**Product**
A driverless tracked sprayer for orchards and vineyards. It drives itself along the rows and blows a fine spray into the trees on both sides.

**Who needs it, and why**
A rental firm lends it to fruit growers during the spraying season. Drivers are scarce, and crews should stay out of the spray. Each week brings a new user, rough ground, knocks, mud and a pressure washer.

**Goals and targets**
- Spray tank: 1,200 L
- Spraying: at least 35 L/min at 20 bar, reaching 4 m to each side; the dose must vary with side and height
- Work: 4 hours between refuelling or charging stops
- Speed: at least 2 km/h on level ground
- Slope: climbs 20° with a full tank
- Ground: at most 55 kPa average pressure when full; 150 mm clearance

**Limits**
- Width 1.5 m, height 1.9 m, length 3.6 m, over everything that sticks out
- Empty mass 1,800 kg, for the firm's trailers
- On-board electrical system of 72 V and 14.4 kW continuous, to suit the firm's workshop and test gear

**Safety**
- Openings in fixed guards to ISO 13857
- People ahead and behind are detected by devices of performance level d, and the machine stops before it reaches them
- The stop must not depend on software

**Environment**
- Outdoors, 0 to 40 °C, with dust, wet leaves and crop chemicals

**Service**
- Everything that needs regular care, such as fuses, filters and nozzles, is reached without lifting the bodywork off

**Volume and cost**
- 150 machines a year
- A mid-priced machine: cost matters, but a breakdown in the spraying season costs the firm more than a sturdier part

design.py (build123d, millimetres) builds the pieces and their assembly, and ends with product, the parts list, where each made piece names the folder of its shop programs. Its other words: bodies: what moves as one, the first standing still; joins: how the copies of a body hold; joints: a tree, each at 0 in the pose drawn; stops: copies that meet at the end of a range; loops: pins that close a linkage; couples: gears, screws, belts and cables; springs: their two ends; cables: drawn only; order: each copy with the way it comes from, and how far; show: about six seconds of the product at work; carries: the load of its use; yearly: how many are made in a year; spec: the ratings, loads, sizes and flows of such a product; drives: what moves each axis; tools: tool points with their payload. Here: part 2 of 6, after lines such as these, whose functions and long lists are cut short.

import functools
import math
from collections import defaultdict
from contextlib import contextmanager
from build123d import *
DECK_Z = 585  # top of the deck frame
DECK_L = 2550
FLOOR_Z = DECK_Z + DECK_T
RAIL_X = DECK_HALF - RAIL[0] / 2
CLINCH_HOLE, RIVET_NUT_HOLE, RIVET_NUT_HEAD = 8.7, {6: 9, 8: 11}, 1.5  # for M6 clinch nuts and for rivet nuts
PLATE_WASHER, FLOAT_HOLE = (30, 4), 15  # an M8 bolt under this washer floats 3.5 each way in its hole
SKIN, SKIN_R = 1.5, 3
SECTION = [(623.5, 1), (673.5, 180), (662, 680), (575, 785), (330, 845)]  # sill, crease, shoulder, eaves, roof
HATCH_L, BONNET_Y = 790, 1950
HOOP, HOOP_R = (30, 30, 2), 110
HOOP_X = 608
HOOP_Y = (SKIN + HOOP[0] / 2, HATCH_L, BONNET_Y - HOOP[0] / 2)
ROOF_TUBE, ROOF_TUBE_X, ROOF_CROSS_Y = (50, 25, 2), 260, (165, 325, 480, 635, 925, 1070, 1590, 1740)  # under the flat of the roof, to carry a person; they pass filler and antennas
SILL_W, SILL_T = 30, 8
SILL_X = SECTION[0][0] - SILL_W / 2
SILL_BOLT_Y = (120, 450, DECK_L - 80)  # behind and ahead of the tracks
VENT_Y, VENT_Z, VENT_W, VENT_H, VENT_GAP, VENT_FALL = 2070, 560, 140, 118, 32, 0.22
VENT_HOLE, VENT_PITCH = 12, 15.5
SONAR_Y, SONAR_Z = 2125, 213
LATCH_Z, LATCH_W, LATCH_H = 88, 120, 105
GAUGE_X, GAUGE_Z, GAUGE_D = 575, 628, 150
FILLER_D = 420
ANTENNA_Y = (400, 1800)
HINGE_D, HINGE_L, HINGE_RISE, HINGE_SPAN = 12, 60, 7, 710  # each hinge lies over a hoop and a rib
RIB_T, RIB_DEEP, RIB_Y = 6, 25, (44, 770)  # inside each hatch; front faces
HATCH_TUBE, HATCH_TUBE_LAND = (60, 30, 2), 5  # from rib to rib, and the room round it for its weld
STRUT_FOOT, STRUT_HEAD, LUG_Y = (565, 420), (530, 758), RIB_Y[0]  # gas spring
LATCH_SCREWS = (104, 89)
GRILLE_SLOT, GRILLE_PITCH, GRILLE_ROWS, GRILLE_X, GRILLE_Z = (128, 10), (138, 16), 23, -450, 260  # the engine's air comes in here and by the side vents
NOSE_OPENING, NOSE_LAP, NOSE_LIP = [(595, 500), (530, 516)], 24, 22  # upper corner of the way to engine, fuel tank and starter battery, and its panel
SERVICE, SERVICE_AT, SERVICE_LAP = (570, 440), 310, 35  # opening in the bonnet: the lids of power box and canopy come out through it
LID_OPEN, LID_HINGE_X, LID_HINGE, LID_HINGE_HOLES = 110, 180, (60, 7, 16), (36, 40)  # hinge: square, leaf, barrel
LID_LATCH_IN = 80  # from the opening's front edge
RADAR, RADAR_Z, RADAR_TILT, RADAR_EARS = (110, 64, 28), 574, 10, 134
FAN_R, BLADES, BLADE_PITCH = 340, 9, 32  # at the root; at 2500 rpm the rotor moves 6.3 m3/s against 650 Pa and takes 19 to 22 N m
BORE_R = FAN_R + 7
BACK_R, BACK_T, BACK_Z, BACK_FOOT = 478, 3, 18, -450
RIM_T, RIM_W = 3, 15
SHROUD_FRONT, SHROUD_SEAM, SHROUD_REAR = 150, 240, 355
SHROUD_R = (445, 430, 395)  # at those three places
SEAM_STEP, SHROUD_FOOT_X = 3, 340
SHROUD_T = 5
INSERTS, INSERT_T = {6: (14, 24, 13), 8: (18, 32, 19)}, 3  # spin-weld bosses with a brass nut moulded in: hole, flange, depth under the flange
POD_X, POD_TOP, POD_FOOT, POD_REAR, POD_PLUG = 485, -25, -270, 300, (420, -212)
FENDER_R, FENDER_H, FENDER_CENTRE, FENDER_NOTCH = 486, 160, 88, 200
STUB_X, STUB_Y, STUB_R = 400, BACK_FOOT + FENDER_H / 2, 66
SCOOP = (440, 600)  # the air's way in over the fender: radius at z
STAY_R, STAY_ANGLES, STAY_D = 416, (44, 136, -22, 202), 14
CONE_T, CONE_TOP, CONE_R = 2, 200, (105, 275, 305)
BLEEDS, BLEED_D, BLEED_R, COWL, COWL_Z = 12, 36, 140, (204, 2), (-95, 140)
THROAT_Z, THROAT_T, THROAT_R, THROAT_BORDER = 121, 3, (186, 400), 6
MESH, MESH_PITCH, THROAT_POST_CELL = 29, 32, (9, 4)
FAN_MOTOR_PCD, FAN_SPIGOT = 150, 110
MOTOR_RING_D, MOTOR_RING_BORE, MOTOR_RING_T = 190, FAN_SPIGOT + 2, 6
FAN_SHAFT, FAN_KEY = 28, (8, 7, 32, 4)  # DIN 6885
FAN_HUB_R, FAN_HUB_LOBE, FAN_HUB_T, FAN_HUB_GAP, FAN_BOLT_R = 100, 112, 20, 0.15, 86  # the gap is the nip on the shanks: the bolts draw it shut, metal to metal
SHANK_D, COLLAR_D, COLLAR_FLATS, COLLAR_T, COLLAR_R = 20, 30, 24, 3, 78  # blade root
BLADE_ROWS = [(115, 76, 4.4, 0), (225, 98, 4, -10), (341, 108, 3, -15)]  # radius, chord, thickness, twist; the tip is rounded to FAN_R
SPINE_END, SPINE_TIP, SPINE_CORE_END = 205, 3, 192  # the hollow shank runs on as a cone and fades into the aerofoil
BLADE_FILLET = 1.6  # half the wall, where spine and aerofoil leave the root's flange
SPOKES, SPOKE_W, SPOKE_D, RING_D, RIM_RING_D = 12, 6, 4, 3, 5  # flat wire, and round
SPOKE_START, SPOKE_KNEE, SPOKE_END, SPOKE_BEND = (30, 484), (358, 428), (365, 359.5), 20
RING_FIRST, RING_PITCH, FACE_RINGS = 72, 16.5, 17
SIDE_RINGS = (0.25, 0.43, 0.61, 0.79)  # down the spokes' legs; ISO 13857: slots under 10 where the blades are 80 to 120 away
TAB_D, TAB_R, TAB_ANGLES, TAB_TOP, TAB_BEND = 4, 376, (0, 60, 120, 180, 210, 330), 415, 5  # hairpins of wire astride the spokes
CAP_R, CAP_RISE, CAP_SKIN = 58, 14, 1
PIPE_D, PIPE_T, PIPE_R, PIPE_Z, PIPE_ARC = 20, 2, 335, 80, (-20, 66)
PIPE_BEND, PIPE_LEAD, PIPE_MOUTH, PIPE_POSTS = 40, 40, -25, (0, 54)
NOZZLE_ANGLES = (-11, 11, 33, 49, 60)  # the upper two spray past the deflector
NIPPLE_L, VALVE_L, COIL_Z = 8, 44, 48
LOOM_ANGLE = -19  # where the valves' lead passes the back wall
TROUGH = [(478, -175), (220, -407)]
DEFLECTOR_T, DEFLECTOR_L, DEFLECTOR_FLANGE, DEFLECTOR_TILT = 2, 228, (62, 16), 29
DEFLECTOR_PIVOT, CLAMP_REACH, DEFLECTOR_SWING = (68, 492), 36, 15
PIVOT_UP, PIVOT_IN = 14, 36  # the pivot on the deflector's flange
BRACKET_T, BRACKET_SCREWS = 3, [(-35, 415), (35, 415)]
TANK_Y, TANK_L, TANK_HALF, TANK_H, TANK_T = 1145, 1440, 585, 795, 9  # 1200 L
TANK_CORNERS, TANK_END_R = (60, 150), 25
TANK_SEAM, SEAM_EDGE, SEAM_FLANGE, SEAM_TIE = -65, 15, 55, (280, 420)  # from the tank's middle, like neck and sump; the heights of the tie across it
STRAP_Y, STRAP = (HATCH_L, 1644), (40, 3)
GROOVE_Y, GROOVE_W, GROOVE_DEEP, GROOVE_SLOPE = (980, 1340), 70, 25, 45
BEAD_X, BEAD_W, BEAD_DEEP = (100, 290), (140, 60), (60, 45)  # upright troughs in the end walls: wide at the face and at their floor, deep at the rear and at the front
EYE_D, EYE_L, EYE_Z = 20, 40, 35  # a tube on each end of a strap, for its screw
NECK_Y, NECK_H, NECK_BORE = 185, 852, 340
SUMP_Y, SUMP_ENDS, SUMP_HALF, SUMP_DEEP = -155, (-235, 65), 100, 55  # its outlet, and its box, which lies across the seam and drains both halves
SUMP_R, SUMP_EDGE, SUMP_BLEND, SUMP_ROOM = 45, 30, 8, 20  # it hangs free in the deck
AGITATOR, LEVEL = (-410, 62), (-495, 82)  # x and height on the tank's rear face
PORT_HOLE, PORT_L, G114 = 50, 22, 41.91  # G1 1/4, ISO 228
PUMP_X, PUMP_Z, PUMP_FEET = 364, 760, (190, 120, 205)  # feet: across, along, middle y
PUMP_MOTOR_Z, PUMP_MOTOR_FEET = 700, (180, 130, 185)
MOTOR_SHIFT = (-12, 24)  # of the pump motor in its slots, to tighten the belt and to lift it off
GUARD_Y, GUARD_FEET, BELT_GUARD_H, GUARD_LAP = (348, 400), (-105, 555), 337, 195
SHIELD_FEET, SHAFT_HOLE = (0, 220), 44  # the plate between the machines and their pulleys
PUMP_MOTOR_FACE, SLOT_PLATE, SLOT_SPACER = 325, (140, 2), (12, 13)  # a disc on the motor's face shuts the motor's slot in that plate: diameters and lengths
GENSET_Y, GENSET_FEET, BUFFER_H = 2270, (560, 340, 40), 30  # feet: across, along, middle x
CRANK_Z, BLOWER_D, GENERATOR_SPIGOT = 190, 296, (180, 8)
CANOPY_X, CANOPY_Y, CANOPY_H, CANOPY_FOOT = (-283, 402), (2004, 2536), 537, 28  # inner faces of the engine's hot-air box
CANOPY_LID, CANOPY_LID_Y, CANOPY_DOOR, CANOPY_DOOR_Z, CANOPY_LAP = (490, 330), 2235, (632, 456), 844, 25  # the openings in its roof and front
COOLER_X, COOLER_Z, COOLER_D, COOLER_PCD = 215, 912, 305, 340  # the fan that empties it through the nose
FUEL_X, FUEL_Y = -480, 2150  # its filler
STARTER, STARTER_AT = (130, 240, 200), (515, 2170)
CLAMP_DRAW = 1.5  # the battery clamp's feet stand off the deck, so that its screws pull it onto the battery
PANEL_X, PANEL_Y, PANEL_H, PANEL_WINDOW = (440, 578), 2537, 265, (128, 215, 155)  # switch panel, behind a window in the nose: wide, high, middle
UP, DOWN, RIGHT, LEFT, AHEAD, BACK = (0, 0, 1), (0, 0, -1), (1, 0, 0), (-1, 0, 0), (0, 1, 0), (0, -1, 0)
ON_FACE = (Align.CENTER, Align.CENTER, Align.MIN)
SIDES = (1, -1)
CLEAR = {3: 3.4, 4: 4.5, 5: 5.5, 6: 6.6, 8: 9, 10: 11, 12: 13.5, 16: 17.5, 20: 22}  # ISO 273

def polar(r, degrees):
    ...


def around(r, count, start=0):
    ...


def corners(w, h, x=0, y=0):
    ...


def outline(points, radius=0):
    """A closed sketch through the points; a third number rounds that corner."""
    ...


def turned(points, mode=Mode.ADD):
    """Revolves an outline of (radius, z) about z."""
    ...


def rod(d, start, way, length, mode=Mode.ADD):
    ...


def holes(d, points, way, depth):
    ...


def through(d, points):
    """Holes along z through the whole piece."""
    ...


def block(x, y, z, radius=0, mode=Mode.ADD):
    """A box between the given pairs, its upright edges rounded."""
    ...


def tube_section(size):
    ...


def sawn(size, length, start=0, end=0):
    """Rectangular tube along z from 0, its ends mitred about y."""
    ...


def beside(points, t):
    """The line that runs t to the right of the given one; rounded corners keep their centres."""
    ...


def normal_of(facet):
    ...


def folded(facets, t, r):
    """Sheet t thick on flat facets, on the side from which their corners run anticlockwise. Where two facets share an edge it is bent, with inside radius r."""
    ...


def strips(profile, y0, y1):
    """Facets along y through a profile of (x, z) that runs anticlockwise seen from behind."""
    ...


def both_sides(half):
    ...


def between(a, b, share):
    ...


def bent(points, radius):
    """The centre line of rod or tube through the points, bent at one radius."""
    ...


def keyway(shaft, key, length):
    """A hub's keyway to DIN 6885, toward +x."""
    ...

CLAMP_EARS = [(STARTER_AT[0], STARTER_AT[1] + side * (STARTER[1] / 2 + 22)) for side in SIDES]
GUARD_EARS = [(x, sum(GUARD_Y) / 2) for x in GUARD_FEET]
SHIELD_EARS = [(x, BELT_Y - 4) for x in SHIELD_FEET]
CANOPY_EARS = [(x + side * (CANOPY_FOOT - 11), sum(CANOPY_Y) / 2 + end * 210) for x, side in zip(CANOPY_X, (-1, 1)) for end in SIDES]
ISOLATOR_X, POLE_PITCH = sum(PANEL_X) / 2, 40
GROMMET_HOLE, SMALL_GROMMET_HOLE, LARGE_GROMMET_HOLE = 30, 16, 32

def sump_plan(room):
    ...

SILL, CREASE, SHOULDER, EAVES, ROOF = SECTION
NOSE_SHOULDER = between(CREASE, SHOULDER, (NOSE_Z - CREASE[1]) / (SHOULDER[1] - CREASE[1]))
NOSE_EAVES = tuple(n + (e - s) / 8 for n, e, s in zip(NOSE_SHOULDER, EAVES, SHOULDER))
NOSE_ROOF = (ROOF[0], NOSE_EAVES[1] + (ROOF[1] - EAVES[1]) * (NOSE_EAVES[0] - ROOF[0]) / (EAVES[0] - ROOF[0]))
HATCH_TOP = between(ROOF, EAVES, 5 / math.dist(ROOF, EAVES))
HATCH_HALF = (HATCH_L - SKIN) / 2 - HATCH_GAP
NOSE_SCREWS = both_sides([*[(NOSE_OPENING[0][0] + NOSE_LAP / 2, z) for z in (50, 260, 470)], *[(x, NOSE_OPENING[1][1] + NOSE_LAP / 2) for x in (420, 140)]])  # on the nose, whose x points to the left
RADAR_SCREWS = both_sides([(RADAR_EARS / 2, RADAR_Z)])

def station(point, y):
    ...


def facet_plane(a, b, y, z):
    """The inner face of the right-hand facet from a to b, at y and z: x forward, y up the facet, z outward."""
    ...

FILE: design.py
CHEEK = [station(SHOULDER, BONNET_Y), station(NOSE_SHOULDER, DECK_L), station(NOSE_EAVES, DECK_L), station(EAVES, BONNET_Y)]
CHEEK_PLANE = Plane(CHEEK[0], Vector(CHEEK[1]) - Vector(CHEEK[0]), normal_of(CHEEK))
LATCH_PLANE = facet_plane(SILL, CREASE, 0, LATCH_Z)
SONAR_PLANE = facet_plane(CREASE, SHOULDER, SONAR_Y, SONAR_Z)


def vent_holes():
    """Four slanted fields of holes, two by two."""
    columns, rows = round(VENT_W / VENT_PITCH), round(VENT_H / VENT_PITCH)
    spots = [(i * (VENT_W + VENT_GAP) + (c + 0.5) * VENT_PITCH, j * (VENT_H + VENT_GAP) + (r + 0.5) * VENT_PITCH) for i in (0, 1) for j in (0, 1) for c in range(columns) for r in range(rows)]
    return [(y, -z - VENT_FALL * y) for y, z in spots]


@functools.cache
def side_panel():
    wall = [station(CREASE, HATCH_L), station(CREASE, DECK_L), CHEEK[1], CHEEK[0], station(SHOULDER, HATCH_L)]
    with BuildPart() as panel:
        add(folded([*strips([SILL, CREASE], HATCH_L, DECK_L), wall, *strips([SHOULDER, EAVES], HATCH_L, BONNET_Y)], SKIN, SKIN_R))
        with Locations(SONAR_PLANE):
            Cylinder(15.25, 4 * SKIN, mode=Mode.SUBTRACT)  # M30 sensor barrel
        with Locations(facet_plane(CREASE, SHOULDER, VENT_Y, VENT_Z)):
            with Locations(*vent_holes()):
                Cylinder(VENT_HOLE / 2, 4 * SKIN, mode=Mode.SUBTRACT)
    return panel.part


def make_right_side_panel():
    return side_panel()


def make_left_side_panel():
    return mirror(side_panel(), Plane.YZ)


def make_cheek():
    with BuildPart() as cheek:
        extrude(outline([tuple(CHEEK_PLANE.to_local_coords(Vector(p)))[:2] for p in CHEEK]), SKIN, UP)
    return cheek.part


def make_roof():
    with BuildPart() as roof:
        add(folded(strips(both_sides([EAVES, ROOF]), HATCH_L, BONNET_Y), SKIN, SKIN_R))
        holes(FILLER_D + 30, [station((0, ROOF[1] - 5), TANK_Y + NECK_Y)], UP, 10)
        holes(16.5, [station((0, ROOF[1] - 5), ANTENNA_Y[1])], UP, 10)
    return roof.part


def make_rear_roof():
    with BuildPart() as roof:
        block((-ROOF[0], ROOF[0]), (SKIN, HATCH_L), (0, SKIN))
        through(16.5, [(0, ANTENNA_Y[0])])
    return roof.part


BONNET_FALL = (Vector(0, DECK_L, NOSE_ROOF[1]) - Vector(0, BONNET_Y, ROOF[1])).normalized()
SERVICE_PLANE = Plane(Vector(0, BONNET_Y, ROOF[1]) + BONNET_FALL * SERVICE_AT, RIGHT, Vector(RIGHT).cross(BONNET_FALL))
LID_HINGE_Y, LID_LATCH_Y = -SERVICE[1] / 2 - SERVICE_LAP - 3, SERVICE[1] / 2 - LID_LATCH_IN
BONNET_SCREWS, LID_SCREWS = ([(side * LID_HINGE_X + end * LID_HINGE_HOLES[0] / 2, LID_HINGE_Y + leaf * LID_HINGE_HOLES[1] / 2) for side in SIDES for end in SIDES] for leaf in (-1, 1))


def make_bonnet():
    rear, front = both_sides([EAVES, ROOF]), both_sides([NOSE_EAVES, NOSE_ROOF])
    facets = [[station(rear[k], BONNET_Y), station(front[k], DECK_L), station(front[k + 1], DECK_L), station(rear[k + 1], BONNET_Y)] for k in range(3)]
    with BuildPart() as bonnet:
        add(folded(facets, SKIN, SKIN_R))
        n = normal_of(facets[2])
        over_filler = Vector(FUEL_X, FUEL_Y, (Vector(facets[2][0]).dot(n) - FUEL_X * n.X - FUEL_Y * n.Y) / n.Z)
        holes(110, [over_filler - n * 5], n, 10)  # for the fuel cap
        with BuildSketch(SERVICE_PLANE):
            RectangleRounded(*SERVICE, 30)
            with Locations(*BONNET_SCREWS):
                Circle(CLINCH_HOLE / 2)
            with Locations(*LID_SCREWS):  # room for the lid's nuts
                Circle(9)
        extrude(amount=2 * SKIN, both=True, mode=Mode.SUBTRACT)
    return bonnet.part


def latch_cut_out():
    with BuildSketch(mode=Mode.PRIVATE) as cut_out:
        RectangleRounded(LATCH_W - 24, LATCH_H - 24, 8)
        with GridLocations(*LATCH_SCREWS, 2, 2):
            Circle(1.35)
    return cut_out.sketch


def make_hatch():
    with BuildPart() as hatch:
        add(folded(strips([SILL, CREASE, SHOULDER, EAVES, HATCH_TOP], -HATCH_HALF, HATCH_HALF), SKIN, SKIN_R))
        extrude(LATCH_PLANE * latch_cut_out(), 2 * SKIN, both=True, mode=Mode.SUBTRACT)
    return hatch.part


def make_rear_panel():
    """Stands behind the fan's back wall as an arch, so that the hood drops over the fan motor and its hoses."""
    skin = [(x + SKIN * dx, z + SKIN * dz) for (x, z), (dx, dz) in zip(SECTION, [(1, 0), (1, 0), (1, 0.5), (0.5, 1), (0, 1)])]
    with BuildPart() as panel:
        extrude(outline([*both_sides(skin), (-400, SILL[1]), (-400, 760, 150), (400, 760, 150), (400, SILL[1])]), SKIN, UP)
        through(19, [(GAUGE_X, GAUGE_Z)])
    return panel.part


def make_nose():
    """A frame round the nose panel."""
    with BuildPart() as nose:
        opening = both_sides([(NOSE_OPENING[0][0], SILL[1]), *[(*p, 20) for p in NOSE_OPENING]])
        extrude(outline(both_sides([SILL, CREASE, NOSE_SHOULDER, NOSE_EAVES, NOSE_ROOF]) + opening[::-1]), SKIN, UP)
        through(20, [(0, RADAR_Z)])
        through(CLINCH_HOLE, NOSE_SCREWS + RADAR_SCREWS)
    return nose.part


def make_nose_panel():
    (wide, shoulder), (crown, top) = NOSE_OPENING
    face = both_sides([(wide + NOSE_LAP, SILL[1], 0), (wide + NOSE_LAP, shoulder + NOSE_LAP, 0), (crown, top + NOSE_LAP, 0)])
    with BuildPart() as panel:
        add(folded([face, [face[0], face[-1], (*face[-1][:2], NOSE_LIP), (*face[0][:2], NOSE_LIP)]], SKIN, SKIN_R))
        with BuildSketch():
            with Locations((-GRILLE_X, GRILLE_Z)):  # cool air in
                with GridLocations(*GRILLE_PITCH, 2, GRILLE_ROWS):
                    SlotOverall(*GRILLE_SLOT)
            with Locations((-ISOLATOR_X, PANEL_WINDOW[2])):  # round the switches
                RectangleRounded(*PANEL_WINDOW[:2], 15)
        extrude(amount=SKIN, mode=Mode.SUBTRACT)
        through(COOLER_D + 25, [(-COOLER_X, COOLER_Z - DECK_Z)])  # hot air out
        through(CLEAR[6], NOSE_SCREWS)
    return panel.part


# ================================================================ fan unit
def inset(face, wall):
    return Face(face.outer_wire().offset_2d(-wall, Kind.ARC)) if wall else face


RING_OUTLINE = list(zip(SHROUD_R, (SHROUD_FRONT, SHROUD_SEAM, SHROUD_REAR)))
POD_PARTING = POD_REAR - 8
STUB_END = BACK_Z + BACK_T + PLATE_WASHER[1] + INSERT_T
SHROUD_NUTS = [(*p, SHROUD_FRONT) for p in [*(polar(STAY_R, a) for a in STAY_ANGLES), *BRACKET_SCREWS]]
FENDER_NUTS = [(side * STUB_X, STUB_Y, STUB_END) for side in SIDES]
GUARD_SCREWS = [(*polar(TAB_R, a), SHROUD_REAR) for a in TAB_ANGLES]


def hollow(body, wall):
    """A rotational moulding: its outside, less the room inside."""
    add(body(0))
    add(body(wall), mode=Mode.SUBTRACT)


def shroud_body(wall):
    seam = (SHROUD_R[1] - SEAM_STEP, SHROUD_SEAM + SEAM_STEP)
    profile = outline([(BORE_R, SHROUD_FRONT, 50), (*RING_OUTLINE[0], 8), RING_OUTLINE[1], seam, (*RING_OUTLINE[2], 7), (BORE_R, SHROUD_REAR, 12)])
    with BuildPart(mode=Mode.PRIVATE) as body:
        block((wall - SHROUD_FOOT_X, SHROUD_FOOT_X - wall), (BACK_FOOT + FENDER_H + wall, -150), (SHROUD_FRONT + 15, SHROUD_REAR - wall), 15 - wall)  # the ring's feet on the fender
        fillet(body.edges().group_by(Axis.Z)[-1], 7 - wall)
        through(2 * (SHROUD_R[2] - 10), [(0, 0)])
        revolve(Plane.XZ * inset(profile, wall), Axis.Z)
    return body.part


def make_shroud():
    with BuildPart() as shroud:
        hollow(shroud_body, SHROUD_T)
        holes(INSERTS[8][0], SHROUD_NUTS, UP, SHROUD_T + 2)
        holes(INSERTS[6][0], GUARD_SCREWS, DOWN, SHROUD_T + 2)
    return shroud.part


def shroud_seat(grown):
    """The room that the fan ring and the air behind it take."""
    profile = outline([(-100, 0), (SHROUD_R[0], 0), *RING_OUTLINE, SCOOP, (-100, SCOOP[1])])
    return Solid.revolve(Plane.XZ * (inset(profile, -grown) & outline([(0, -50), (600, -50), (600, 700), (0, 700)])).face(), 360, Axis.Z).rotate(Axis.Z, 90)


def fender_disc(wall):
    low, high, r = BACK_FOOT + wall, BACK_FOOT + FENDER_H - wall, FENDER_H / 2 - 2 - wall
    profile = outline([(0, low), (FENDER_R - wall, low, r), (FENDER_R - wall, high, r), (0, high)])
    return Pos(0, 0, FENDER_CENTRE) * Solid.revolve(profile, 360, Axis.Y).rotate(Axis.Y, 90)


def fender_body(wall):
    with BuildPart(mode=Mode.PRIVATE) as body:
        add(fender_disc(wall))
        split(bisect_by=Plane.XY.offset(SHROUD_FRONT + wall))
        add(shroud_seat(wall), mode=Mode.SUBTRACT)
        fillet([e for e in body.edges() if e.geom_type == GeomType.BSPLINE and e.center().Z > 500], 9 - wall)  # the lip
        extrude(Plane.XZ * inset(outline(both_sides([(FENDER_NOTCH, 0), (FENDER_NOTCH, SHROUD_REAR - 15, 30)])), -wall), 600, BACK, mode=Mode.SUBTRACT)
        for side in SIDES:
            face, foot = SHROUD_FRONT + wall, (STUB_R + 8, SHROUD_FRONT + wall)
            stub = outline([(0, STUB_END + wall), (STUB_R - wall, STUB_END + wall, 8 - wall), (STUB_R - wall, face, 1 + wall), foot, (foot[0], face + 5), (0, face + 5)])
            add(Pos(side * STUB_X, STUB_Y) * Solid.revolve(Plane.XZ * stub, 360, Axis.Z))
    return body.part


def make_fender():  # a moulding of its own, welded to the fan ring
    with BuildPart() as fender:
        hollow(fender_body, SHROUD_T)
        holes(INSERTS[8][0], FENDER_NUTS, UP, SHROUD_T + 2)
    return fender.part


def pod_body(wall):
    face = outline([(SHROUD_FOOT_X, POD_FOOT - 70, 12), (POD_X - 110, POD_FOOT - 70, 12), (POD_X, POD_FOOT, 12), (POD_X, POD_TOP, 42), (SHROUD_FOOT_X, POD_TOP, 12)])
    with BuildPart(mode=Mode.PRIVATE) as body:
        extrude(Plane.XY.offset(SHROUD_FRONT + wall) * inset(face, wall), POD_PARTING - SHROUD_FRONT - wall, UP)
        split(bisect_by=Plane((360, 0, SHROUD_FRONT), z_dir=(1, 0, 0.3)).offset(wall))
        add([shroud_seat(wall), fender_disc(-wall)], mode=Mode.SUBTRACT)
        extrude(body.faces().sort_by(Axis.Z)[-1], POD_REAR - POD_PARTING - wall, UP)
        fillet(body.edges().group_by(Axis.Z)[-1], 7 - wall)
    return body.part


@functools.cache
def pod():  # a moulding of its own, welded to the fan ring
    with BuildPart() as shell:
        hollow(pod_body, SHROUD_T)
        holes(RIVET_NUT_HOLE[6], [(*POD_PLUG, POD_REAR)], DOWN, SHROUD_T + 2)  # the mould's vent, shut by a screw
    return shell.part


def make_right_pod():
    return pod()


def make_left_pod():
    return mirror(pod(), Plane.YZ)


# ================================================================ tank
TANK_PORTS = [(x, -TANK_L / 2, z) for x, z in (AGITATOR, LEVEL)]
SUMP_PORT = (0, SUMP_Y, -SUMP_DEEP)
GROOVES = [(y - TANK_Y, y in STRAP_Y) for y in sorted(STRAP_Y + GROOVE_Y)]  # the outer two run over the top and take the straps; the others stiffen the sides


@functools.cache
def tank_body(wall):
    low, high = TANK_CORNERS

    def section(y, sunk=0, over=False):
        top = sunk * over + wall
        return Plane.XZ.offset(-y) * outline(both_sides([(TANK_HALF - sunk - wall, wall, low - wall), (TANK_HALF - sunk - wall, TANK_H - top, high - top)]))

    def flank(y, way, over):
        """Sections along one side of a groove, from its floor outward."""
        turns = [math.pi * k / 6 for k in range(7)]
        leans = [math.atan(GROOVE_DEEP * math.pi / 2 / GROOVE_SLOPE * math.sin(t)) for t in turns]
        return [section(y + way * (GROOVE_W / 2 + GROOVE_SLOPE * t / math.pi + wall * math.sin(a)), GROOVE_DEEP * (1 + math.cos(t)) / 2 + wall * (math.cos(a) - 1), over) for t, a in zip(turns, leans)]

    reach, end = GROOVE_W / 2 + GROOVE_SLOPE, TANK_L / 2
    caps = []
    for (y, _), deep in zip((GROOVES[0], GROOVES[-1]), BEAD_DEEP):
        troughs = [(x + way * w / 2, end - sunk, r) for x in BEAD_X for way, w, sunk, r in ((-1, BEAD_W[0], 0, 30), (-1, BEAD_W[1], deep, 18), (1, BEAD_W[1], deep, 18), (1, BEAD_W[0], 0, 30))]
        with BuildPart(mode=Mode.PRIVATE) as cap:
            extrude(section(abs(y) + reach), end, AHEAD)
            extrude(outline([(-end, 0), *beside(both_sides([(end, end), *troughs[::-1]])[::-1], wall), (end, 0)]), TANK_H, UP, mode=Mode.INTERSECT)
            fillet([e for e in cap.edges() if e.bounding_box().min.Y > end - deep - wall - 1 and e.bounding_box().size.Z < TANK_H - 3 * wall or abs(e.center().X) > TANK_HALF - wall - 1 and e.center().Y > end - wall - 1], TANK_END_R - wall)
        caps.append(cap.part)
    r, top = FILLER_D / 2 - wall, TANK_H - wall
    neck = [(0, top - 20), (r + 20 + wall, top - 20), (r + 20 + wall, top), (r, top, 18 + wall), (r, NECK_H - wall, 16 - wall), (0, NECK_H - wall)]
    with BuildPart(mode=Mode.PRIVATE) as sump:
        extrude(Plane.XY.offset(wall) * sump_plan(-wall), SUMP_DEEP, DOWN)
        fillet(sump.edges().group_by(Axis.Z)[0], SUMP_EDGE - wall)
        extrude(Plane.XY.offset(wall) * sump_plan(SUMP_ROOM), SUMP_ROOM, UP)
        fillet(sump.faces().filter_by(Plane.XY).sort_by(Axis.Z)[1].inner_wires()[0].edges(), SUMP_BLEND + wall)
    with BuildPart(mode=Mode.PRIVATE) as body:
        add([caps[0].mirror(Plane.XZ), caps[1]])
        for y, over in GROOVES:
            loft(flank(y, -1, over))
            extrude(section(y - GROOVE_W / 2, GROOVE_DEEP, over), GROOVE_W, AHEAD)
            loft(flank(y, 1, over))
        for (y, _), (after, _) in zip(GROOVES, GROOVES[1:]):
            extrude(section(y + reach), after - y - 2 * reach, AHEAD)
        add([Pos(0, NECK_Y) * Solid.revolve(Plane.XZ * outline(neck), 360, Axis.Z), sump.part])
    return body.part


# The oven takes no mould of this size, so the tank is two mouldings, fused on a hot plate by what the windows leave of their inner end walls
# That is a land 40 wide all round, 34 if the halves differ by 6 a side, and an extruded bead fills the groove outside it. Frame and tie, 18 thick, hold the sides in at the seam and baffle the load.
def tank_half(way, wall):
    with BuildPart(mode=Mode.PRIVATE) as half:
        add(tank_body(wall))
        split(bisect_by=Plane((0, TANK_SEAM + way * wall, 0), z_dir=(0, way, 0)))
        fillet(half.faces().sort_by(Axis((0, 0, 0), (0, way, 0)))[0].edges(), SEAM_EDGE - wall)
    return half.part


SEAM_X, SEAM_NOTCH = TANK_HALF - SEAM_FLANGE, SUMP_HALF - SEAM_FLANGE
SEAM_WINDOWS = [both_sides([(SEAM_NOTCH, SEAM_FLANGE - SUMP_DEEP, 15), (SEAM_NOTCH, SEAM_FLANGE, 30), (SEAM_X, SEAM_FLANGE, 60), (SEAM_X, SEAM_TIE[0], 60)]),
                both_sides([(SEAM_X, SEAM_TIE[1], 60), (SEAM_X, TANK_H - SEAM_FLANGE, TANK_CORNERS[1] - SEAM_FLANGE)])]


def tank_moulding(way):
    hollow(functools.partial(tank_half, way), TANK_T)
    extrude([Plane.XZ.offset(-TANK_SEAM) * outline(window) for window in SEAM_WINDOWS], TANK_T, (0, way, 0), mode=Mode.SUBTRACT)


def make_rear_tank():
    with BuildPart() as tank:
        tank_moulding(-1)
        holes(PORT_HOLE, TANK_PORTS, AHEAD, TANK_T + 2)
        holes(PORT_HOLE, [SUMP_PORT], UP, TANK_T + 2)
    return tank.part


def make_front_tank():
    with BuildPart() as tank:
        tank_moulding(1)
        holes(NECK_BORE, [(0, NECK_Y, NECK_H)], DOWN, TANK_T + 2)
    return tank.part


def make_strap_eye():
    with BuildPart() as eye:
        Cylinder(EYE_D / 2, EYE_L, align=ON_FACE)
        Hole(CLEAR[10] / 2)
    return eye.part


STRAP_PATH = both_sides([(TANK_HALF - GROOVE_DEEP + STRAP[1] / 2, EYE_Z), (TANK_HALF - GROOVE_DEEP + STRAP[1] / 2, TANK_H - GROOVE_DEEP + STRAP[1] / 2)])
STRAP_R = TANK_CORNERS[1] - GROOVE_DEEP + STRAP[1] / 2


def make_tank_strap():
    with BuildPart() as strap:
        with BuildSketch(Plane.XY.offset(STRAP_PATH[0][1])):
            with Locations((STRAP_PATH[0][0], 0)):
                Rectangle(STRAP[1], STRAP[0])
        sweep(path=bent([(x, 0, z) for x, z in STRAP_PATH], STRAP_R))
    return strap.part


# ================================================================ hood frame and fittings
ROOF_SLOPE = math.atan2(ROOF[1] - EAVES[1], EAVES[0] - ROOF[0])
HOOP_CROWN = (ROOF[0] - HOOP[0] / 2 * math.tan(ROOF_SLOPE / 2), ROOF[1] - HOOP[0] / 2)
HOOP_PATH = both_sides([(HOOP_X, SILL_T), (HOOP_X, HOOP_CROWN[1] - (HOOP_X - HOOP_CROWN[0]) * math.tan(ROOF_SLOPE)), HOOP_CROWN])
HINGE_AT = (ROOF[0] + (SKIN + HINGE_RISE) * math.tan(ROOF_SLOPE / 2), ROOF[1] + SKIN + HINGE_RISE)


def make_hoop():
    with BuildPart() as hoop:
        sweep(Pos(HOOP_X, 0, SILL_T) * tube_section(HOOP), bent([station(p, 0) for p in HOOP_PATH], HOOP_R))
    return hoop.part


ROOF_TUBE_Z = ROOF[1] - ROOF_TUBE[1] / 2


def make_roof_tube():
    return sawn(ROOF_TUBE, HOOP_Y[2] - HOOP_Y[1] - HOOP[0])


def make_rear_roof_tube():
    return sawn(ROOF_TUBE, HOOP_Y[1] - HOOP_Y[0] - HOOP[0])


def make_roof_cross_tube():
    return sawn(ROOF_TUBE, 2 * ROOF_TUBE_X - ROOF_TUBE[0])


def make_sill():
    with BuildPart() as sill:
        block((-SILL_W / 2, SILL_W / 2), (SKIN, DECK_L), (0, SILL_T))
        through(8, [(RAIL_X - SILL_X, y) for y in SILL_BOLT_Y])
    return sill.part


FOOT_LUG_T = 12


def make_foot_lug():
    with BuildPart() as lug:
        block((-12, HOOP_X + 6 - STRUT_FOOT[0]), (-20, 12), (0, FOOT_LUG_T), 6)
        through(6, [(0, 0)])
    return lug.part


HATCH_TUBE_L = RIB_Y[1] - RIB_T - RIB_Y[0]
HATCH_TUBE_AT = between(*beside([SHOULDER, EAVES], -HATCH_TUBE[1] / 2), 0.5)
EAVES_ANGLE = math.degrees(math.atan2(EAVES[1] - SHOULDER[1], EAVES[0] - SHOULDER[0]))


def make_hatch_tube():
    """Keeps the gas spring, which pushes at one edge, from twisting the hatch"""
    return sawn(HATCH_TUBE, HATCH_TUBE_L)


def make_hatch_rib():
    """Stiffens the hatch; the rear one takes the gas spring."""
    skin = [between(SILL, CREASE, 0.15), CREASE, SHOULDER, EAVES, between(ROOF, EAVES, 0.06)]
    inner, (x, z) = beside(skin, -RIB_DEEP), STRUT_HEAD
    with BuildPart() as rib:
        with BuildSketch():
            add(outline([skin[0], *[(*p, 2 * SKIN_R) for p in skin[1:-1]], skin[-1], (*inner[-1], 10), *[(*p, 15) for p in inner[-2:0:-1]], (*inner[0], 10)]))
            add(outline([(x - 24, z + 24), (x - 13, z - 10, 9), (x + 9, z - 14, 9), (x + 32, z + 12)]))
            with Locations(Pos(HATCH_TUBE_AT) * Rot(0, 0, EAVES_ANGLE) * Pos(0, HATCH_TUBE_LAND)):
                RectangleRounded(HATCH_TUBE[0] + 2 * HATCH_TUBE_LAND, HATCH_TUBE[1], 8)
        extrude(amount=RIB_T)
        through(6, [STRUT_HEAD])
    return rib.part


def make_service_lid():
    with BuildPart() as lid:
        with BuildSketch():
            RectangleRounded(SERVICE[0] + 2 * SERVICE_LAP, SERVICE[1] + 2 * SERVICE_LAP, 15)
            add(Pos(0, LID_LATCH_Y) * latch_cut_out(), mode=Mode.SUBTRACT)
        extrude(amount=SKIN)
        through(CLINCH_HOLE, LID_SCREWS)
    return lid.part


def make_hinge_shim():
    """Raises a hinge's fixed leaf to the lid's level."""
    with BuildPart() as shim:
        block((-LID_HINGE[0] / 2, LID_HINGE[0] / 2), (-LID_HINGE[0] / 2, -6), (0, SKIN), 3)
        through(CLEAR[6], both_sides([(LID_HINGE_HOLES[0] / 2, -LID_HINGE_HOLES[1] / 2)]))
    return shim.part


# The canopy parts the engine's hot air from the bay: the blower's mouth and the air cleaner stand outside it, and fins, alternator and silencer inside.
# It drops over the wired engine, for each lead lies in a slot that a slit grommet then shuts. Oil filter, filler, plugs and the rear head lie under its lid, the front head and the starter behind its door.
COOLER_BOLTS = around(COOLER_PCD / 2, 4, 45)
CANOPY_LEADS = {"generator": (190, 680), "engine": (-80, 680), "cooler": (120, 680)}  # x and z in its rear wall
STARTER_LEADS = [(GENSET_Y + y, FLOOR_Z + BUFFER_H + 45) for y in (0, -40)]  # y and z of the starter's studs
STARTER_WAY = between(*STARTER_LEADS, 0.5)  # both leads pass the right wall here
CANOPY_DOOR_AT = (sum(CANOPY_X) / 2, CANOPY_DOOR_Z)
CANOPY_LID_SCREWS = corners(*[size + CANOPY_LAP for size in CANOPY_LID], 0, CANOPY_LID_Y)
CANOPY_DOOR_SCREWS = [(CANOPY_DOOR_AT[0] + i * (CANOPY_DOOR[0] + CANOPY_LAP) / 2, CANOPY_DOOR_Z + j * (CANOPY_DOOR[1] + CANOPY_LAP) / 2) for i in (-1, 0, 1) for j in SIDES]


def lead_way(point, hole):
    """A grommet's hole, and a slot to it from below that the lead passes."""
    with BuildSketch(mode=Mode.PRIVATE) as way:
        Circle(hole / 2)
        Rectangle(hole - 6, point[1] - DECK_Z, align=(Align.CENTER, Align.MAX))
    return Pos(*point) * way.sketch


def canopy_opening(size, centre, lap=0):
    return outline(corners(size[0] + 2 * lap, size[1] + 2 * lap, *centre), 10)

def make_canopy():
    (x0, x1), (y0, y1), top = CANOPY_X, CANOPY_Y, FLOOR_Z + CANOPY_H
    roof = [(x0, y0, top), (x1, y0, top), (x1, y1, top), (x0, y1, top)]
    with BuildPart() as canopy:
        add(folded([roof, [roof[1], roof[0], (x0, y0, FLOOR_Z), (x1, y0, FLOOR_Z)]], SKIN, SKIN_R))
        extrude(Plane.XY.offset(top) * canopy_opening(CANOPY_LID, (0, CANOPY_LID_Y)), SKIN, UP, mode=Mode.SUBTRACT)
        holes(CLINCH_HOLE, [(x, y, top) for x, y in CANOPY_LID_SCREWS], UP, SKIN)
        for name, lead in CANOPY_LEADS.items():
            extrude(Plane.XZ.offset(-y0) * lead_way(lead, LARGE_GROMMET_HOLE if name == "generator" else SMALL_GROMMET_HOLE), SKIN, BACK, mode=Mode.SUBTRACT)
    return canopy.part


def make_canopy_lid():
    with BuildPart() as lid:
        extrude(canopy_opening(CANOPY_LID, (0, CANOPY_LID_Y), CANOPY_LAP), SKIN, UP)
        block((-200, 135), (GENSET_Y - 75, GENSET_Y + 75), (0, SKIN), 20, Mode.SUBTRACT)  # air cleaner and dipstick
        through(CLEAR[6], CANOPY_LID_SCREWS)
    return lid.part


def make_canopy_front():
    with BuildPart() as wall:
        block(CANOPY_X, (FLOOR_Z, FLOOR_Z + CANOPY_H + SKIN), (0, SKIN))
        extrude(canopy_opening(CANOPY_DOOR, CANOPY_DOOR_AT), SKIN, UP, mode=Mode.SUBTRACT)
        through(CLINCH_HOLE, CANOPY_DOOR_SCREWS)
    return wall.part


def make_canopy_door():
    with BuildPart() as door:
        extrude(canopy_opening(CANOPY_DOOR, CANOPY_DOOR_AT, CANOPY_LAP), SKIN, UP)
        through(COOLER_D, [(COOLER_X, COOLER_Z)])
        through(CLEAR[6], [(COOLER_X + x, COOLER_Z + z) for x, z in COOLER_BOLTS] + CANOPY_DOOR_SCREWS)
    return door.part


def canopy_end():
    """In (y, z), with its foot folded toward +z."""
    y0, y1, low, top = CANOPY_Y[0] - SKIN, CANOPY_Y[1] + SKIN, FLOOR_Z + SKIN, FLOOR_Z + CANOPY_H + SKIN
    add(Pos(0, 0, SKIN) * folded([[(y1, low, 0), (y0, low, 0), (y0, top, 0), (y1, top, 0)], [(y0, low, 0), (y1, low, 0), (y1, low, CANOPY_FOOT - SKIN), (y0, low, CANOPY_FOOT - SKIN)]], SKIN, SKIN_R))
    holes(CLEAR[6], [(y, FLOOR_Z, x - CANOPY_X[1]) for x, y in CANOPY_EARS[2:]], AHEAD, SKIN)


def make_right_canopy_end():
    with BuildPart() as wall:
        canopy_end()
        extrude(lead_way(STARTER_WAY, LARGE_GROMMET_HOLE), CANOPY_FOOT, UP, mode=Mode.SUBTRACT)
    return wall.part


def make_left_canopy_end():
    """Its arch drops over the blower housing."""
    with BuildPart() as wall:
        canopy_end()
        with BuildSketch():
            with Locations((GENSET_Y, FLOOR_Z + BUFFER_H)):
                SlotCenterToCenter(2 * CRANK_Z, BLOWER_D + 16, rotation=90)
        extrude(amount=CANOPY_FOOT, mode=Mode.SUBTRACT)
    return wall.part


KEEPER_H, KEEPER_T, CAM_Z, CAM_PLAY = 36, 4, -22, 0.5


def make_keeper():
    with BuildPart() as keeper:
        extrude(outline(both_sides([(20, 0), (14, KEEPER_H, 6)])), KEEPER_T, UP)
    return keeper.part


GUARD_T = 2
LAP_SCREW, SHIELD_Y = (GUARD_LAP, sum(GUARD_Y) / 2), GUARD_Y[0] - 1


def guard_strip(profile):
    return Pos(0, 0, -GUARD_T) * folded(strips(profile, *GUARD_Y), GUARD_T, 3)


GUARD_OUTLINE = [(150, BELT_GUARD_H), (GUARD_FEET[0] + 25, 205), (GUARD_FEET[0] + 25, GUARD_T)]
COVER_OUTLINE = [(GUARD_FEET[1] - 25, GUARD_T), (GUARD_FEET[1] - 25, BELT_GUARD_H + GUARD_T)]


def make_belt_guard():
    with BuildPart() as guard:
        add(guard_strip([(GUARD_LAP + 20, BELT_GUARD_H), *GUARD_OUTLINE, (GUARD_FEET[0] - 18, GUARD_T)]))
        holes(CLEAR[6], [(*GUARD_EARS[0], -1)], UP, 4)
        holes(CLINCH_HOLE, [(*LAP_SCREW, BELT_GUARD_H + 1)], DOWN, 4)
    return guard.part


def make_belt_cover():
    """Comes out through the right hatch, so that the belt can be changed."""
    with BuildPart() as cover:
        add(guard_strip([(GUARD_FEET[1] + 18, GUARD_T), *COVER_OUTLINE, (GUARD_LAP - 20, COVER_OUTLINE[1][1])]))
        through(CLEAR[6], [GUARD_EARS[1], LAP_SCREW])
    return cover.part


def guard_face(points):
    """Shuts guard or cover toward the tank."""
    with BuildPart() as face:
        extrude(outline(points, 2), GUARD_T, UP)
    return face.part


def make_belt_guard_face():
    return guard_face([(GUARD_LAP + 20, GUARD_T), (GUARD_LAP + 20, BELT_GUARD_H - 1), *[(x - 1, min(z, BELT_GUARD_H - 1)) for x, z in GUARD_OUTLINE]])


def make_belt_cover_face():
    return guard_face([*[(x + 1, z) for x, z in COVER_OUTLINE], (GUARD_LAP + 22, COVER_OUTLINE[1][1]), (GUARD_LAP + 22, GUARD_T)])


def make_belt_shield():
    """Shuts the guard toward the pump bay; it goes over the shafts before the pulleys do. In (x, z), its foot folded toward the tank."""
    left, right = [(x, z, 0) for x, z in GUARD_OUTLINE], [(x, z, 0) for x, z in COVER_OUTLINE]
    left[-1], right[0] = (left[-1][0], 20, 0), (right[0][0], 20, 0)
    foot = [(left[-1][0] + 8, GUARD_T, 0), (right[0][0] - 8, GUARD_T, 0)]
    with BuildPart() as shield:
        add(folded([[*left, *foot, *right], [foot[1], foot[0], (*foot[0][:2], -30), (*foot[1][:2], -30)]], GUARD_T, 3))
        with BuildSketch():
            with Locations((sum(MOTOR_SHIFT) / 2, PUMP_MOTOR_Z - FLOOR_Z)):
                SlotCenterToCenter(MOTOR_SHIFT[1] - MOTOR_SHIFT[0], SHAFT_HOLE)
            with Locations((PUMP_X, PUMP_Z - FLOOR_Z)):
                Circle(SHAFT_HOLE / 2)
        extrude(amount=GUARD_T, mode=Mode.SUBTRACT)
        holes(CLEAR[6], [(x, 0, SHIELD_Y - y) for x, y in SHIELD_EARS], AHEAD, GUARD_T)
    return shield.part


SLOT_PLATE_EARS, SLOT_PLATE_Y = both_sides([(55, 0)]), PUMP_MOTOR_FACE + SLOT_SPACER[1]
SLOT_PLATE_TAPS = [(0, PUMP_MOTOR_FACE, x) for x, y in SLOT_PLATE_EARS]  # M6, in the pump motor's face


def make_slot_plate():
    """Shifts with the pump motor, and covers the shield's slot wherever the motor stands."""
    with BuildPart() as plate:
        Cylinder(SLOT_PLATE[0] / 2, SLOT_PLATE[1], align=ON_FACE)
        Hole(SHAFT_HOLE / 2)
        through(CLEAR[6], SLOT_PLATE_EARS)
    return plate.part


def make_slot_plate_spacer():
    with BuildPart() as spacer:
        Cylinder(SLOT_SPACER[0] / 2, SLOT_SPACER[1], align=ON_FACE)
        Hole(CLEAR[6] / 2)
    return spacer.part


def make_battery_clamp():
    """A hoop over the battery's length, with a tab down each side."""
    half, wide, top = STARTER[1] / 2 + 0.2, STARTER[0] / 2 + 0.2, STARTER[2]
    legs = strips(both_sides([(half + 37, CLAMP_DRAW), (half, CLAMP_DRAW), (half, top)]), -20, 20)
    cross = [(x, y, top) for x, y in [(half, -20), (half, 20), *both_sides([(20, 20), (20, wide)]), (-half, 20), (-half, -20), *both_sides([(-20, -20), (-20, -wide)])]]
    tabs = [[b, a, (*a[:2], top - 30), (*b[:2], top - 30)] for a, b in (cross[3:5], cross[9:11])]
    with BuildPart() as clamp:
        add(folded([cross, *legs[:2], *legs[3:], *tabs], 2, 2))
        through(CLEAR[6], [(y - STARTER_AT[1], 0) for x, y in CLAMP_EARS])
    return clamp.part


# ================================================================ back wall, rotor, guard and nozzles
WALL_FACE = BACK_Z + BACK_T
PIPE_START = Vector(*polar(PIPE_R, PIPE_ARC[0]), PIPE_Z)
PIPE_WAY = Vector(*polar(1, PIPE_ARC[0] + 90))
PIPE_INLET = PIPE_START - PIPE_WAY * (PIPE_LEAD + PIPE_BEND)
VALVE_R = PIPE_R + PIPE_D / 2 + NIPPLE_L
LOOM_HOLE = polar(VALVE_R + VALVE_L / 2, LOOM_ANGLE)
FAN_MOTOR_BOLTS = around(FAN_MOTOR_PCD / 2, 4, 45)


def make_back_wall():
    with BuildPart() as wall:
        with BuildSketch():
            Circle(BACK_R)
            Rectangle(2 * BACK_R, -BACK_FOOT, align=(Align.CENTER, Align.MAX))
            add(outline(corners(2 * BACK_R, 100, 0, BACK_FOOT - 50)), mode=Mode.SUBTRACT)
        extrude(amount=BACK_T)
        through(COWL[0] + 0.4, [(0, 0)])  # the fan motor's cowl
        through(FLOAT_HOLE, [p[:2] for p in SHROUD_NUTS + FENDER_NUTS])  # the shroud is centred on the rotor with gauges before its bolts are tightened
        through(CLEAR[8], both_sides([polar(PIPE_R, a) for a in PIPE_POSTS]) + THROAT_POSTS)
        through(PIPE_D + 2, both_sides([(PIPE_INLET.X, PIPE_INLET.Y)]))
        through(SMALL_GROMMET_HOLE, both_sides([LOOM_HOLE]))
    return wall.part


def make_rim():
    r = BACK_R + RIM_T / 2
    with BuildPart() as rim:
        with BuildLine() as path:
            Line((r, BACK_FOOT), (r, 0))
            ThreePointArc((r, 0), (0, r), (-r, 0))
            Line((-r, 0), (-r, BACK_FOOT))
        with BuildSketch(Plane((r, BACK_FOOT, 0), RIGHT, AHEAD)):
            Rectangle(RIM_T, RIM_W)
        sweep(path=path.wire())
    return rim.part


CONE_DEEP = CONE_TOP - WALL_FACE
CONE_MANDREL = [(FAN_SPIGOT / 2 + 0.2, 0), (CONE_R[0], 0, 12), (CONE_R[1], CONE_DEEP, 40), (CONE_R[2], CONE_DEEP)]
CONE_SLOPE = math.degrees(math.atan2(CONE_DEEP, CONE_R[1] - CONE_R[0]))


def bleed_hole(angle):
    """Its place on the cone's outside, and the way in."""
    inward, down = polar(1, CONE_SLOPE + 90)
    way = Vector(*polar(inward, angle), down)
    return Vector(*polar(BLEED_R, angle), (BLEED_R - CONE_R[0]) * math.tan(math.radians(CONE_SLOPE))) - way * CONE_T, way


BLEED_HOLES = [bleed_hole(360 * (k + 0.5) / BLEEDS) for k in range(BLEEDS)]


def make_air_cone():
    with BuildPart() as cone:
        turned(CONE_MANDREL + beside(CONE_MANDREL, CONE_T)[::-1])
        through(CLEAR[10], FAN_MOTOR_BOLTS)
        for point, way in BLEED_HOLES:
            holes(BLEED_D, [point - way], way, 4 * CONE_T)
    return cone.part


def make_motor_ring():
    """Stiffens the cone's flat, and carries the fan motor's overhang from its bolts out to the slope"""
    with BuildPart() as ring:
        Cylinder(MOTOR_RING_D / 2, MOTOR_RING_T, align=ON_FACE)
        Hole(MOTOR_RING_BORE / 2)
        through(CLEAR[10], FAN_MOTOR_BOLTS)
    return ring.part


def make_motor_cowl():
    with BuildPart() as cowl:
        Cylinder(COWL[0] / 2, COWL_Z[1] - COWL_Z[0], align=ON_FACE)
        Hole(COWL[0] / 2 - COWL[1])
    return cowl.part


THROAT_POSTS = [(i * u * MESH_PITCH, j * v * MESH_PITCH) for u, v in (THROAT_POST_CELL, THROAT_POST_CELL[::-1]) for i in SIDES for j in SIDES]
THROAT_POST_L, THROAT_HOOP_R = THROAT_Z - WALL_FACE, THROAT_R[1] - THROAT_BORDER / 2


def make_outlet_guard():
    """Spans the throat from the cone to the shroud's bell mouth, between rotor and nozzles"""
    count, inside, outside = 2 * (THROAT_R[1] // MESH_PITCH) + 1, THROAT_R[0] + THROAT_BORDER, THROAT_R[1] - THROAT_BORDER
    with BuildSketch(mode=Mode.PRIVATE) as mesh:
        with GridLocations(MESH_PITCH, MESH_PITCH, count, count):
            Rectangle(MESH, MESH)
        Circle(outside, mode=Mode.INTERSECT)
        Circle(inside, mode=Mode.SUBTRACT)
        with Locations(*THROAT_POSTS):
            Rectangle(MESH_PITCH, MESH_PITCH, mode=Mode.SUBTRACT)
    with BuildPart() as guard:
        with BuildSketch():
            Circle(THROAT_R[1])
            Circle(THROAT_R[0], mode=Mode.SUBTRACT)
            add([cell for cell in mesh.faces() if cell.area > MESH ** 2 / 4], mode=Mode.SUBTRACT)
        extrude(amount=THROAT_T)
        through(CLEAR[8], THROAT_POSTS)
    return guard.part


def make_outlet_guard_hoop():  # stiffens the guard's edge, and closes it to the shroud
    with BuildPart() as hoop:
        turned(corners(RIM_T, RIM_W, THROAT_HOOP_R))
    return hoop.part


def make_outlet_guard_post():
    with BuildPart() as post:
        Cylinder(STAY_D / 2, THROAT_POST_L, align=ON_FACE)
        Hole(STAY_D / 2 - STAY_WALL)
    return post.part


def make_trough():  # shuts the outlet's underside
    return folded(strips(both_sides(TROUGH)[::-1], 0, SHROUD_FRONT - WALL_FACE - 2), 2, 3)


STAY_L, STAY_WALL = SHROUD_FRONT - INSERT_T - WALL_FACE - PLATE_WASHER[1], 2.5


def make_stay():
    with BuildPart() as stay:
        Cylinder(STAY_D / 2, STAY_L, align=ON_FACE)
        Hole(STAY_D / 2 - STAY_WALL)
    return stay.part


ROOT_AXIS = FAN_HUB_T + FAN_HUB_GAP / 2
FAN_HUB_BOLTS = around(FAN_BOLT_R, BLADES, 180 / BLADES)
POCKET = (10, COLLAR_D + 12, (COLLAR_FLATS - FAN_HUB_GAP) / 2 + 0.05)  # for a blade's collar: along the blade, across, deep


def fan_hub_outline():
    with BuildSketch(mode=Mode.PRIVATE) as lobed:
        Circle(FAN_HUB_R)
        with PolarLocations(0, BLADES):
            add(outline([(80, -32), (FAN_HUB_LOBE, -17, 6), (FAN_HUB_LOBE, 17, 6), (80, 32)]))
    return lobed.sketch


def make_fan_hub():
    """One of two like halves that clamp the blades' shanks; the flats of their collars set the pitch."""
    with BuildPart() as hub:
        extrude(fan_hub_outline(), FAN_HUB_T, UP)
        with BuildSketch(Plane.XY.offset(FAN_HUB_T)):
            with PolarLocations(COLLAR_R - POCKET[0] / 2, BLADES):
                SlotOverall(POCKET[1], POCKET[0], rotation=90)
        extrude(amount=-POCKET[2], mode=Mode.SUBTRACT)
        for k in range(BLADES):
            way = Vector(*polar(1, 360 * k / BLADES))
            rod(SHANK_D, way * (COLLAR_R - 1) + Vector(0, 0, ROOT_AXIS), way, 50, Mode.SUBTRACT)
        through(FAN_SHAFT, [(0, 0)])
        keyway(FAN_SHAFT, FAN_KEY, 2 * FAN_HUB_T)
        through(CLEAR[8], FAN_HUB_BOLTS)
    return hub.part


CAMBER_R = 400


def camber(y, twist):
    return y * math.tan(math.radians(twist)) - y * y / (2 * CAMBER_R)


def blade_section(r, chord, thick, twist):
    """A cambered aerofoil with blunt edges, across the blade at radius r."""
    shape = [(-0.5, 0.5), (-0.25, 0.95), (0, 1), (0.25, 0.8), (0.5, 0.45)]
    upper, lower = ([(r, s * chord, camber(s * chord, twist) + side * f * thick / 2) for s, f in shape] for side in SIDES)
    return Face(Wire([Edge.make_spline([Vector(p) for p in upper]), Edge.make_line(upper[-1], lower[-1]), Edge.make_spline([Vector(p) for p in lower[::-1]]), Edge.make_line(lower[0], upper[0])]))


BLADE_FOOT = FAN_HUB_LOBE + 0.2
BLADE_CORE = [(0, COLLAR_R - COLLAR_T), (7, COLLAR_R - COLLAR_T), (6.6, BLADE_FOOT + 6), (4.4, BLADE_FOOT + 28), (1, SPINE_CORE_END), (0, SPINE_CORE_END)]  # (radius, x) of the hollow in shank and spine


def make_blade():
    foot, heel = BLADE_FOOT, COLLAR_R - COLLAR_T
    with BuildPart() as blade:
        root = [(0, heel), (0, foot + 4), (20, foot + 4), (20, foot + 0.5), (SHANK_D / 2, foot), (SHANK_D / 2, COLLAR_R), (COLLAR_D / 2, COLLAR_R), (COLLAR_D / 2, heel)]
        revolve(outline([(x, r) for r, x in root]), Axis.X)
        with Locations(*[Rot(-BLADE_PITCH, 0, 0) * Pos(COLLAR_R, 0, side * (COLLAR_FLATS / 2 + 5)) for side in SIDES]):
            Box(4 * COLLAR_T, COLLAR_D, 10, mode=Mode.SUBTRACT)
        half = [(heel, 0), (heel + 0.5, 25), (foot + 3.5, 25), (foot + 4, 0)]  # draft on both ends of the root
        extrude(Plane.XZ * outline([*half, *[(x, -z) for x, z in half[2:0:-1]]]), 25, both=True, mode=Mode.INTERSECT)
        loft([blade_section(*row) for row in BLADE_ROWS])
        fillet(blade.edges(Select.NEW).filter_by(lambda edge: edge.length > SHANK_D), BLADE_FILLET)
        revolve(outline([(foot + 3, 0), (foot + 3, SHANK_D / 2 + 6), (foot + 4.3, SHANK_D / 2 + 0.4, BLADE_FILLET), (foot + 28, 7.4, 500), (SPINE_END, SPINE_TIP / 2), (SPINE_END, 0)]), Axis.X)
        revolve(outline([(x, r) for r, x in BLADE_CORE]), Axis.X, mode=Mode.SUBTRACT)
        Cylinder(FAN_R, 200, rotation=(0, 0, 180), mode=Mode.INTERSECT)
    return blade.part


def make_spoke():
    with BuildPart() as spoke:
        path = bent([(r, 0, z) for r, z in (SPOKE_START, SPOKE_KNEE, SPOKE_END)], SPOKE_BEND)
        with BuildSketch(Plane(path @ 0, AHEAD, path % 0)):
            Rectangle(SPOKE_W, SPOKE_D)
        sweep(path=path)
    return spoke.part


def under_spoke(a, b, share, d):
    """Radius and z of a ring of wire d that lies against the inner side of the spokes."""
    return between(*beside([a, b], (SPOKE_D + d) / 2), share)


RINGS = [(*under_spoke(SPOKE_START, SPOKE_KNEE, (RING_FIRST + RING_PITCH * k - SPOKE_START[0]) / (SPOKE_KNEE[0] - SPOKE_START[0]), RING_D), RING_D) for k in range(FACE_RINGS)]
KNEE = bent(beside([SPOKE_START, SPOKE_KNEE, SPOKE_END], (SPOKE_D + RING_D) / 2), SPOKE_BEND - (SPOKE_D + RING_D) / 2).edges().filter_by(GeomType.CIRCLE)[0] @ 0.5
RINGS += [(KNEE.X, KNEE.Y, RING_D)]
RINGS += [(*under_spoke(SPOKE_KNEE, SPOKE_END, share, RING_D), RING_D) for share in SIDE_RINGS]
RIM_RING_Z = SHROUD_REAR + 6
RINGS += [(*under_spoke(SPOKE_KNEE, SPOKE_END, (under_spoke(SPOKE_KNEE, SPOKE_END, 0, RIM_RING_D)[1] - RIM_RING_Z) / (SPOKE_KNEE[1] - SPOKE_END[1]), RIM_RING_D), RIM_RING_D)]


def guard_ring(number):
    r, z, d = RINGS[number - 1]
    with BuildPart() as ring:
        Torus(r, d / 2)
    return ring.part


def make_guard_ring_1():
    return guard_ring(1)


def make_guard_ring_2():
    return guard_ring(2)


def make_guard_ring_3():
    return guard_ring(3)


def make_guard_ring_4():
    return guard_ring(4)


def make_guard_ring_5():
    return guard_ring(5)


def make_guard_ring_6():
    return guard_ring(6)


def make_guard_ring_7():
    return guard_ring(7)


def make_guard_ring_8():
    return guard_ring(8)


def make_guard_ring_9():
    return guard_ring(9)


def make_guard_ring_10():
    return guard_ring(10)


def make_guard_ring_11():
    return guard_ring(11)


def make_guard_ring_12():
    return guard_ring(12)


def make_guard_ring_13():
    return guard_ring(13)


def make_guard_ring_14():
    return guard_ring(14)


def make_guard_ring_15():
    return guard_ring(15)


def make_guard_ring_16():
    return guard_ring(16)


def make_guard_ring_17():
    return guard_ring(17)


def make_guard_ring_18():
    return guard_ring(18)


def make_guard_ring_19():
    return guard_ring(19)


def make_guard_ring_20():
    return guard_ring(20)


def make_guard_ring_21():
    return guard_ring(21)


def make_guard_ring_22():
    return guard_ring(22)


def make_guard_ring_23():
    return guard_ring(23)


CAP_MANDREL = [(0, 0), (CAP_R * 0.6, 0, 70), (CAP_R, CAP_RISE)]
CAP_Z = between(*beside([SPOKE_START, SPOKE_KNEE], -SPOKE_D / 2), (CAP_R - SPOKE_START[0]) / (SPOKE_KNEE[0] - SPOKE_START[0]))[1] + CAP_RISE + 0.06


def make_guard_cap():
    with BuildPart() as cap:
        turned(CAP_MANDREL + beside(CAP_MANDREL, CAP_SKIN)[::-1])
    return cap.part


TAB_HALF, TAB_Z = (SPOKE_W + TAB_D) / 2 + 0.2, SHROUD_REAR + INSERT_T + TAB_D / 2
TAB_LEG = [between(SPOKE_KNEE, SPOKE_END, (SPOKE_KNEE[1] - z) / (SPOKE_KNEE[1] - SPOKE_END[1])) for z in (TAB_TOP, TAB_Z)]


def make_guard_tab():
    """Its legs lie on the rings to either side of a spoke, and its eye on a boss of the shroud."""
    legs = [bent([(r, side * TAB_HALF, z) for r, z in (*TAB_LEG, (TAB_R, TAB_Z))], TAB_BEND) for side in SIDES]
    eye = Edge.make_three_point_arc((TAB_R, TAB_HALF, TAB_Z), (TAB_R + TAB_HALF, 0, TAB_Z), (TAB_R, -TAB_HALF, TAB_Z))
    with BuildPart() as tab:
        with BuildSketch(Plane(legs[0] @ 0, z_dir=legs[0] % 0)):
            Circle(TAB_D / 2)
        sweep(path=Wire([*legs[0].edges(), eye, *legs[1].edges()]))
    return tab.part


BRACKET_Z = (WALL_FACE, SHROUD_FRONT - INSERT_T - BRACKET_T)
DEFLECTOR_HALF = (BRACKET_Z[1] - BRACKET_Z[0] - BRACKET_T) / 2


def make_deflector():
    """A tapered channel; its origin lies on the pivot, y runs up it and z toward the machine's middle."""
    x, low, high, web = DEFLECTOR_HALF - DEFLECTOR_T, -PIVOT_UP, DEFLECTOR_L - PIVOT_UP, -PIVOT_IN
    back = [(x, high, web), (x, low, web), (-x, low, web), (-x, high, web)]
    wings = [[back[1], back[0], (x, high, web + DEFLECTOR_FLANGE[1]), (x, low, web + DEFLECTOR_FLANGE[0])], [back[3], back[2], (-x, low, web + DEFLECTOR_FLANGE[0]), (-x, high, web + DEFLECTOR_FLANGE[1])]]
    with BuildPart() as deflector:
        add(folded([back, *wings], DEFLECTOR_T, DEFLECTOR_T))
        holes(8.3, [(-100, 0, 0), (-100, CLAMP_REACH, 0)], RIGHT, 200)
    return deflector.part


def make_deflector_bracket():
    with BuildPart() as bracket:
        with BuildSketch():
            half = [(55, 400, 8), (100, 455, 25), (114, 520, 25), (92, 548, 10)]
            add(outline([*half, (0, 534, 30), *both_sides(half)[len(half):]]))
            for side in SIDES:
                pivot = (side * DEFLECTOR_PIVOT[0], DEFLECTOR_PIVOT[1])
                SlotArc(CenterArc(pivot, CLAMP_REACH, 90 - side * DEFLECTOR_TILT - DEFLECTOR_SWING, 2 * DEFLECTOR_SWING, mode=Mode.PRIVATE), 8.4, mode=Mode.SUBTRACT)
        extrude(amount=BRACKET_T)
        through(8.3, both_sides([DEFLECTOR_PIVOT]))
        through(CLEAR[8], BRACKET_SCREWS)
    return bracket.part


@functools.cache
def spray_pipe():
    arc = [(*polar(PIPE_R, a), PIPE_Z) for a in (PIPE_ARC[0], sum(PIPE_ARC) / 2, PIPE_ARC[1])]
    mouth = (PIPE_INLET.X, PIPE_INLET.Y, PIPE_MOUTH)
    with BuildPart() as pipe:
        with BuildSketch(Plane(mouth, z_dir=UP)):
            Circle(PIPE_D / 2)
            Circle(PIPE_D / 2 - PIPE_T, mode=Mode.SUBTRACT)
        sweep(path=Wire([*bent([mouth, PIPE_INLET, PIPE_START], PIPE_BEND).edges(), Edge.make_three_point_arc(*arc)]))
        for a in NOZZLE_ANGLES:
            holes(9, [(*polar(PIPE_R, a), PIPE_Z)], (*polar(1, a), 0), PIPE_D)
    return pipe.part


def make_right_spray_pipe():
    return spray_pipe()


def make_left_spray_pipe():
    return mirror(spray_pipe(), Plane.YZ)


def make_pipe_cap():
    with BuildPart() as cap:
        Cylinder(PIPE_D / 2 - 0.5, PIPE_T, align=ON_FACE)
    return cap.part


PIPE_POST_L, PIPE_POST_D, POST_TAP, POST_DRILL = PIPE_Z - PIPE_D / 2 - WALL_FACE, 16, 16, 21
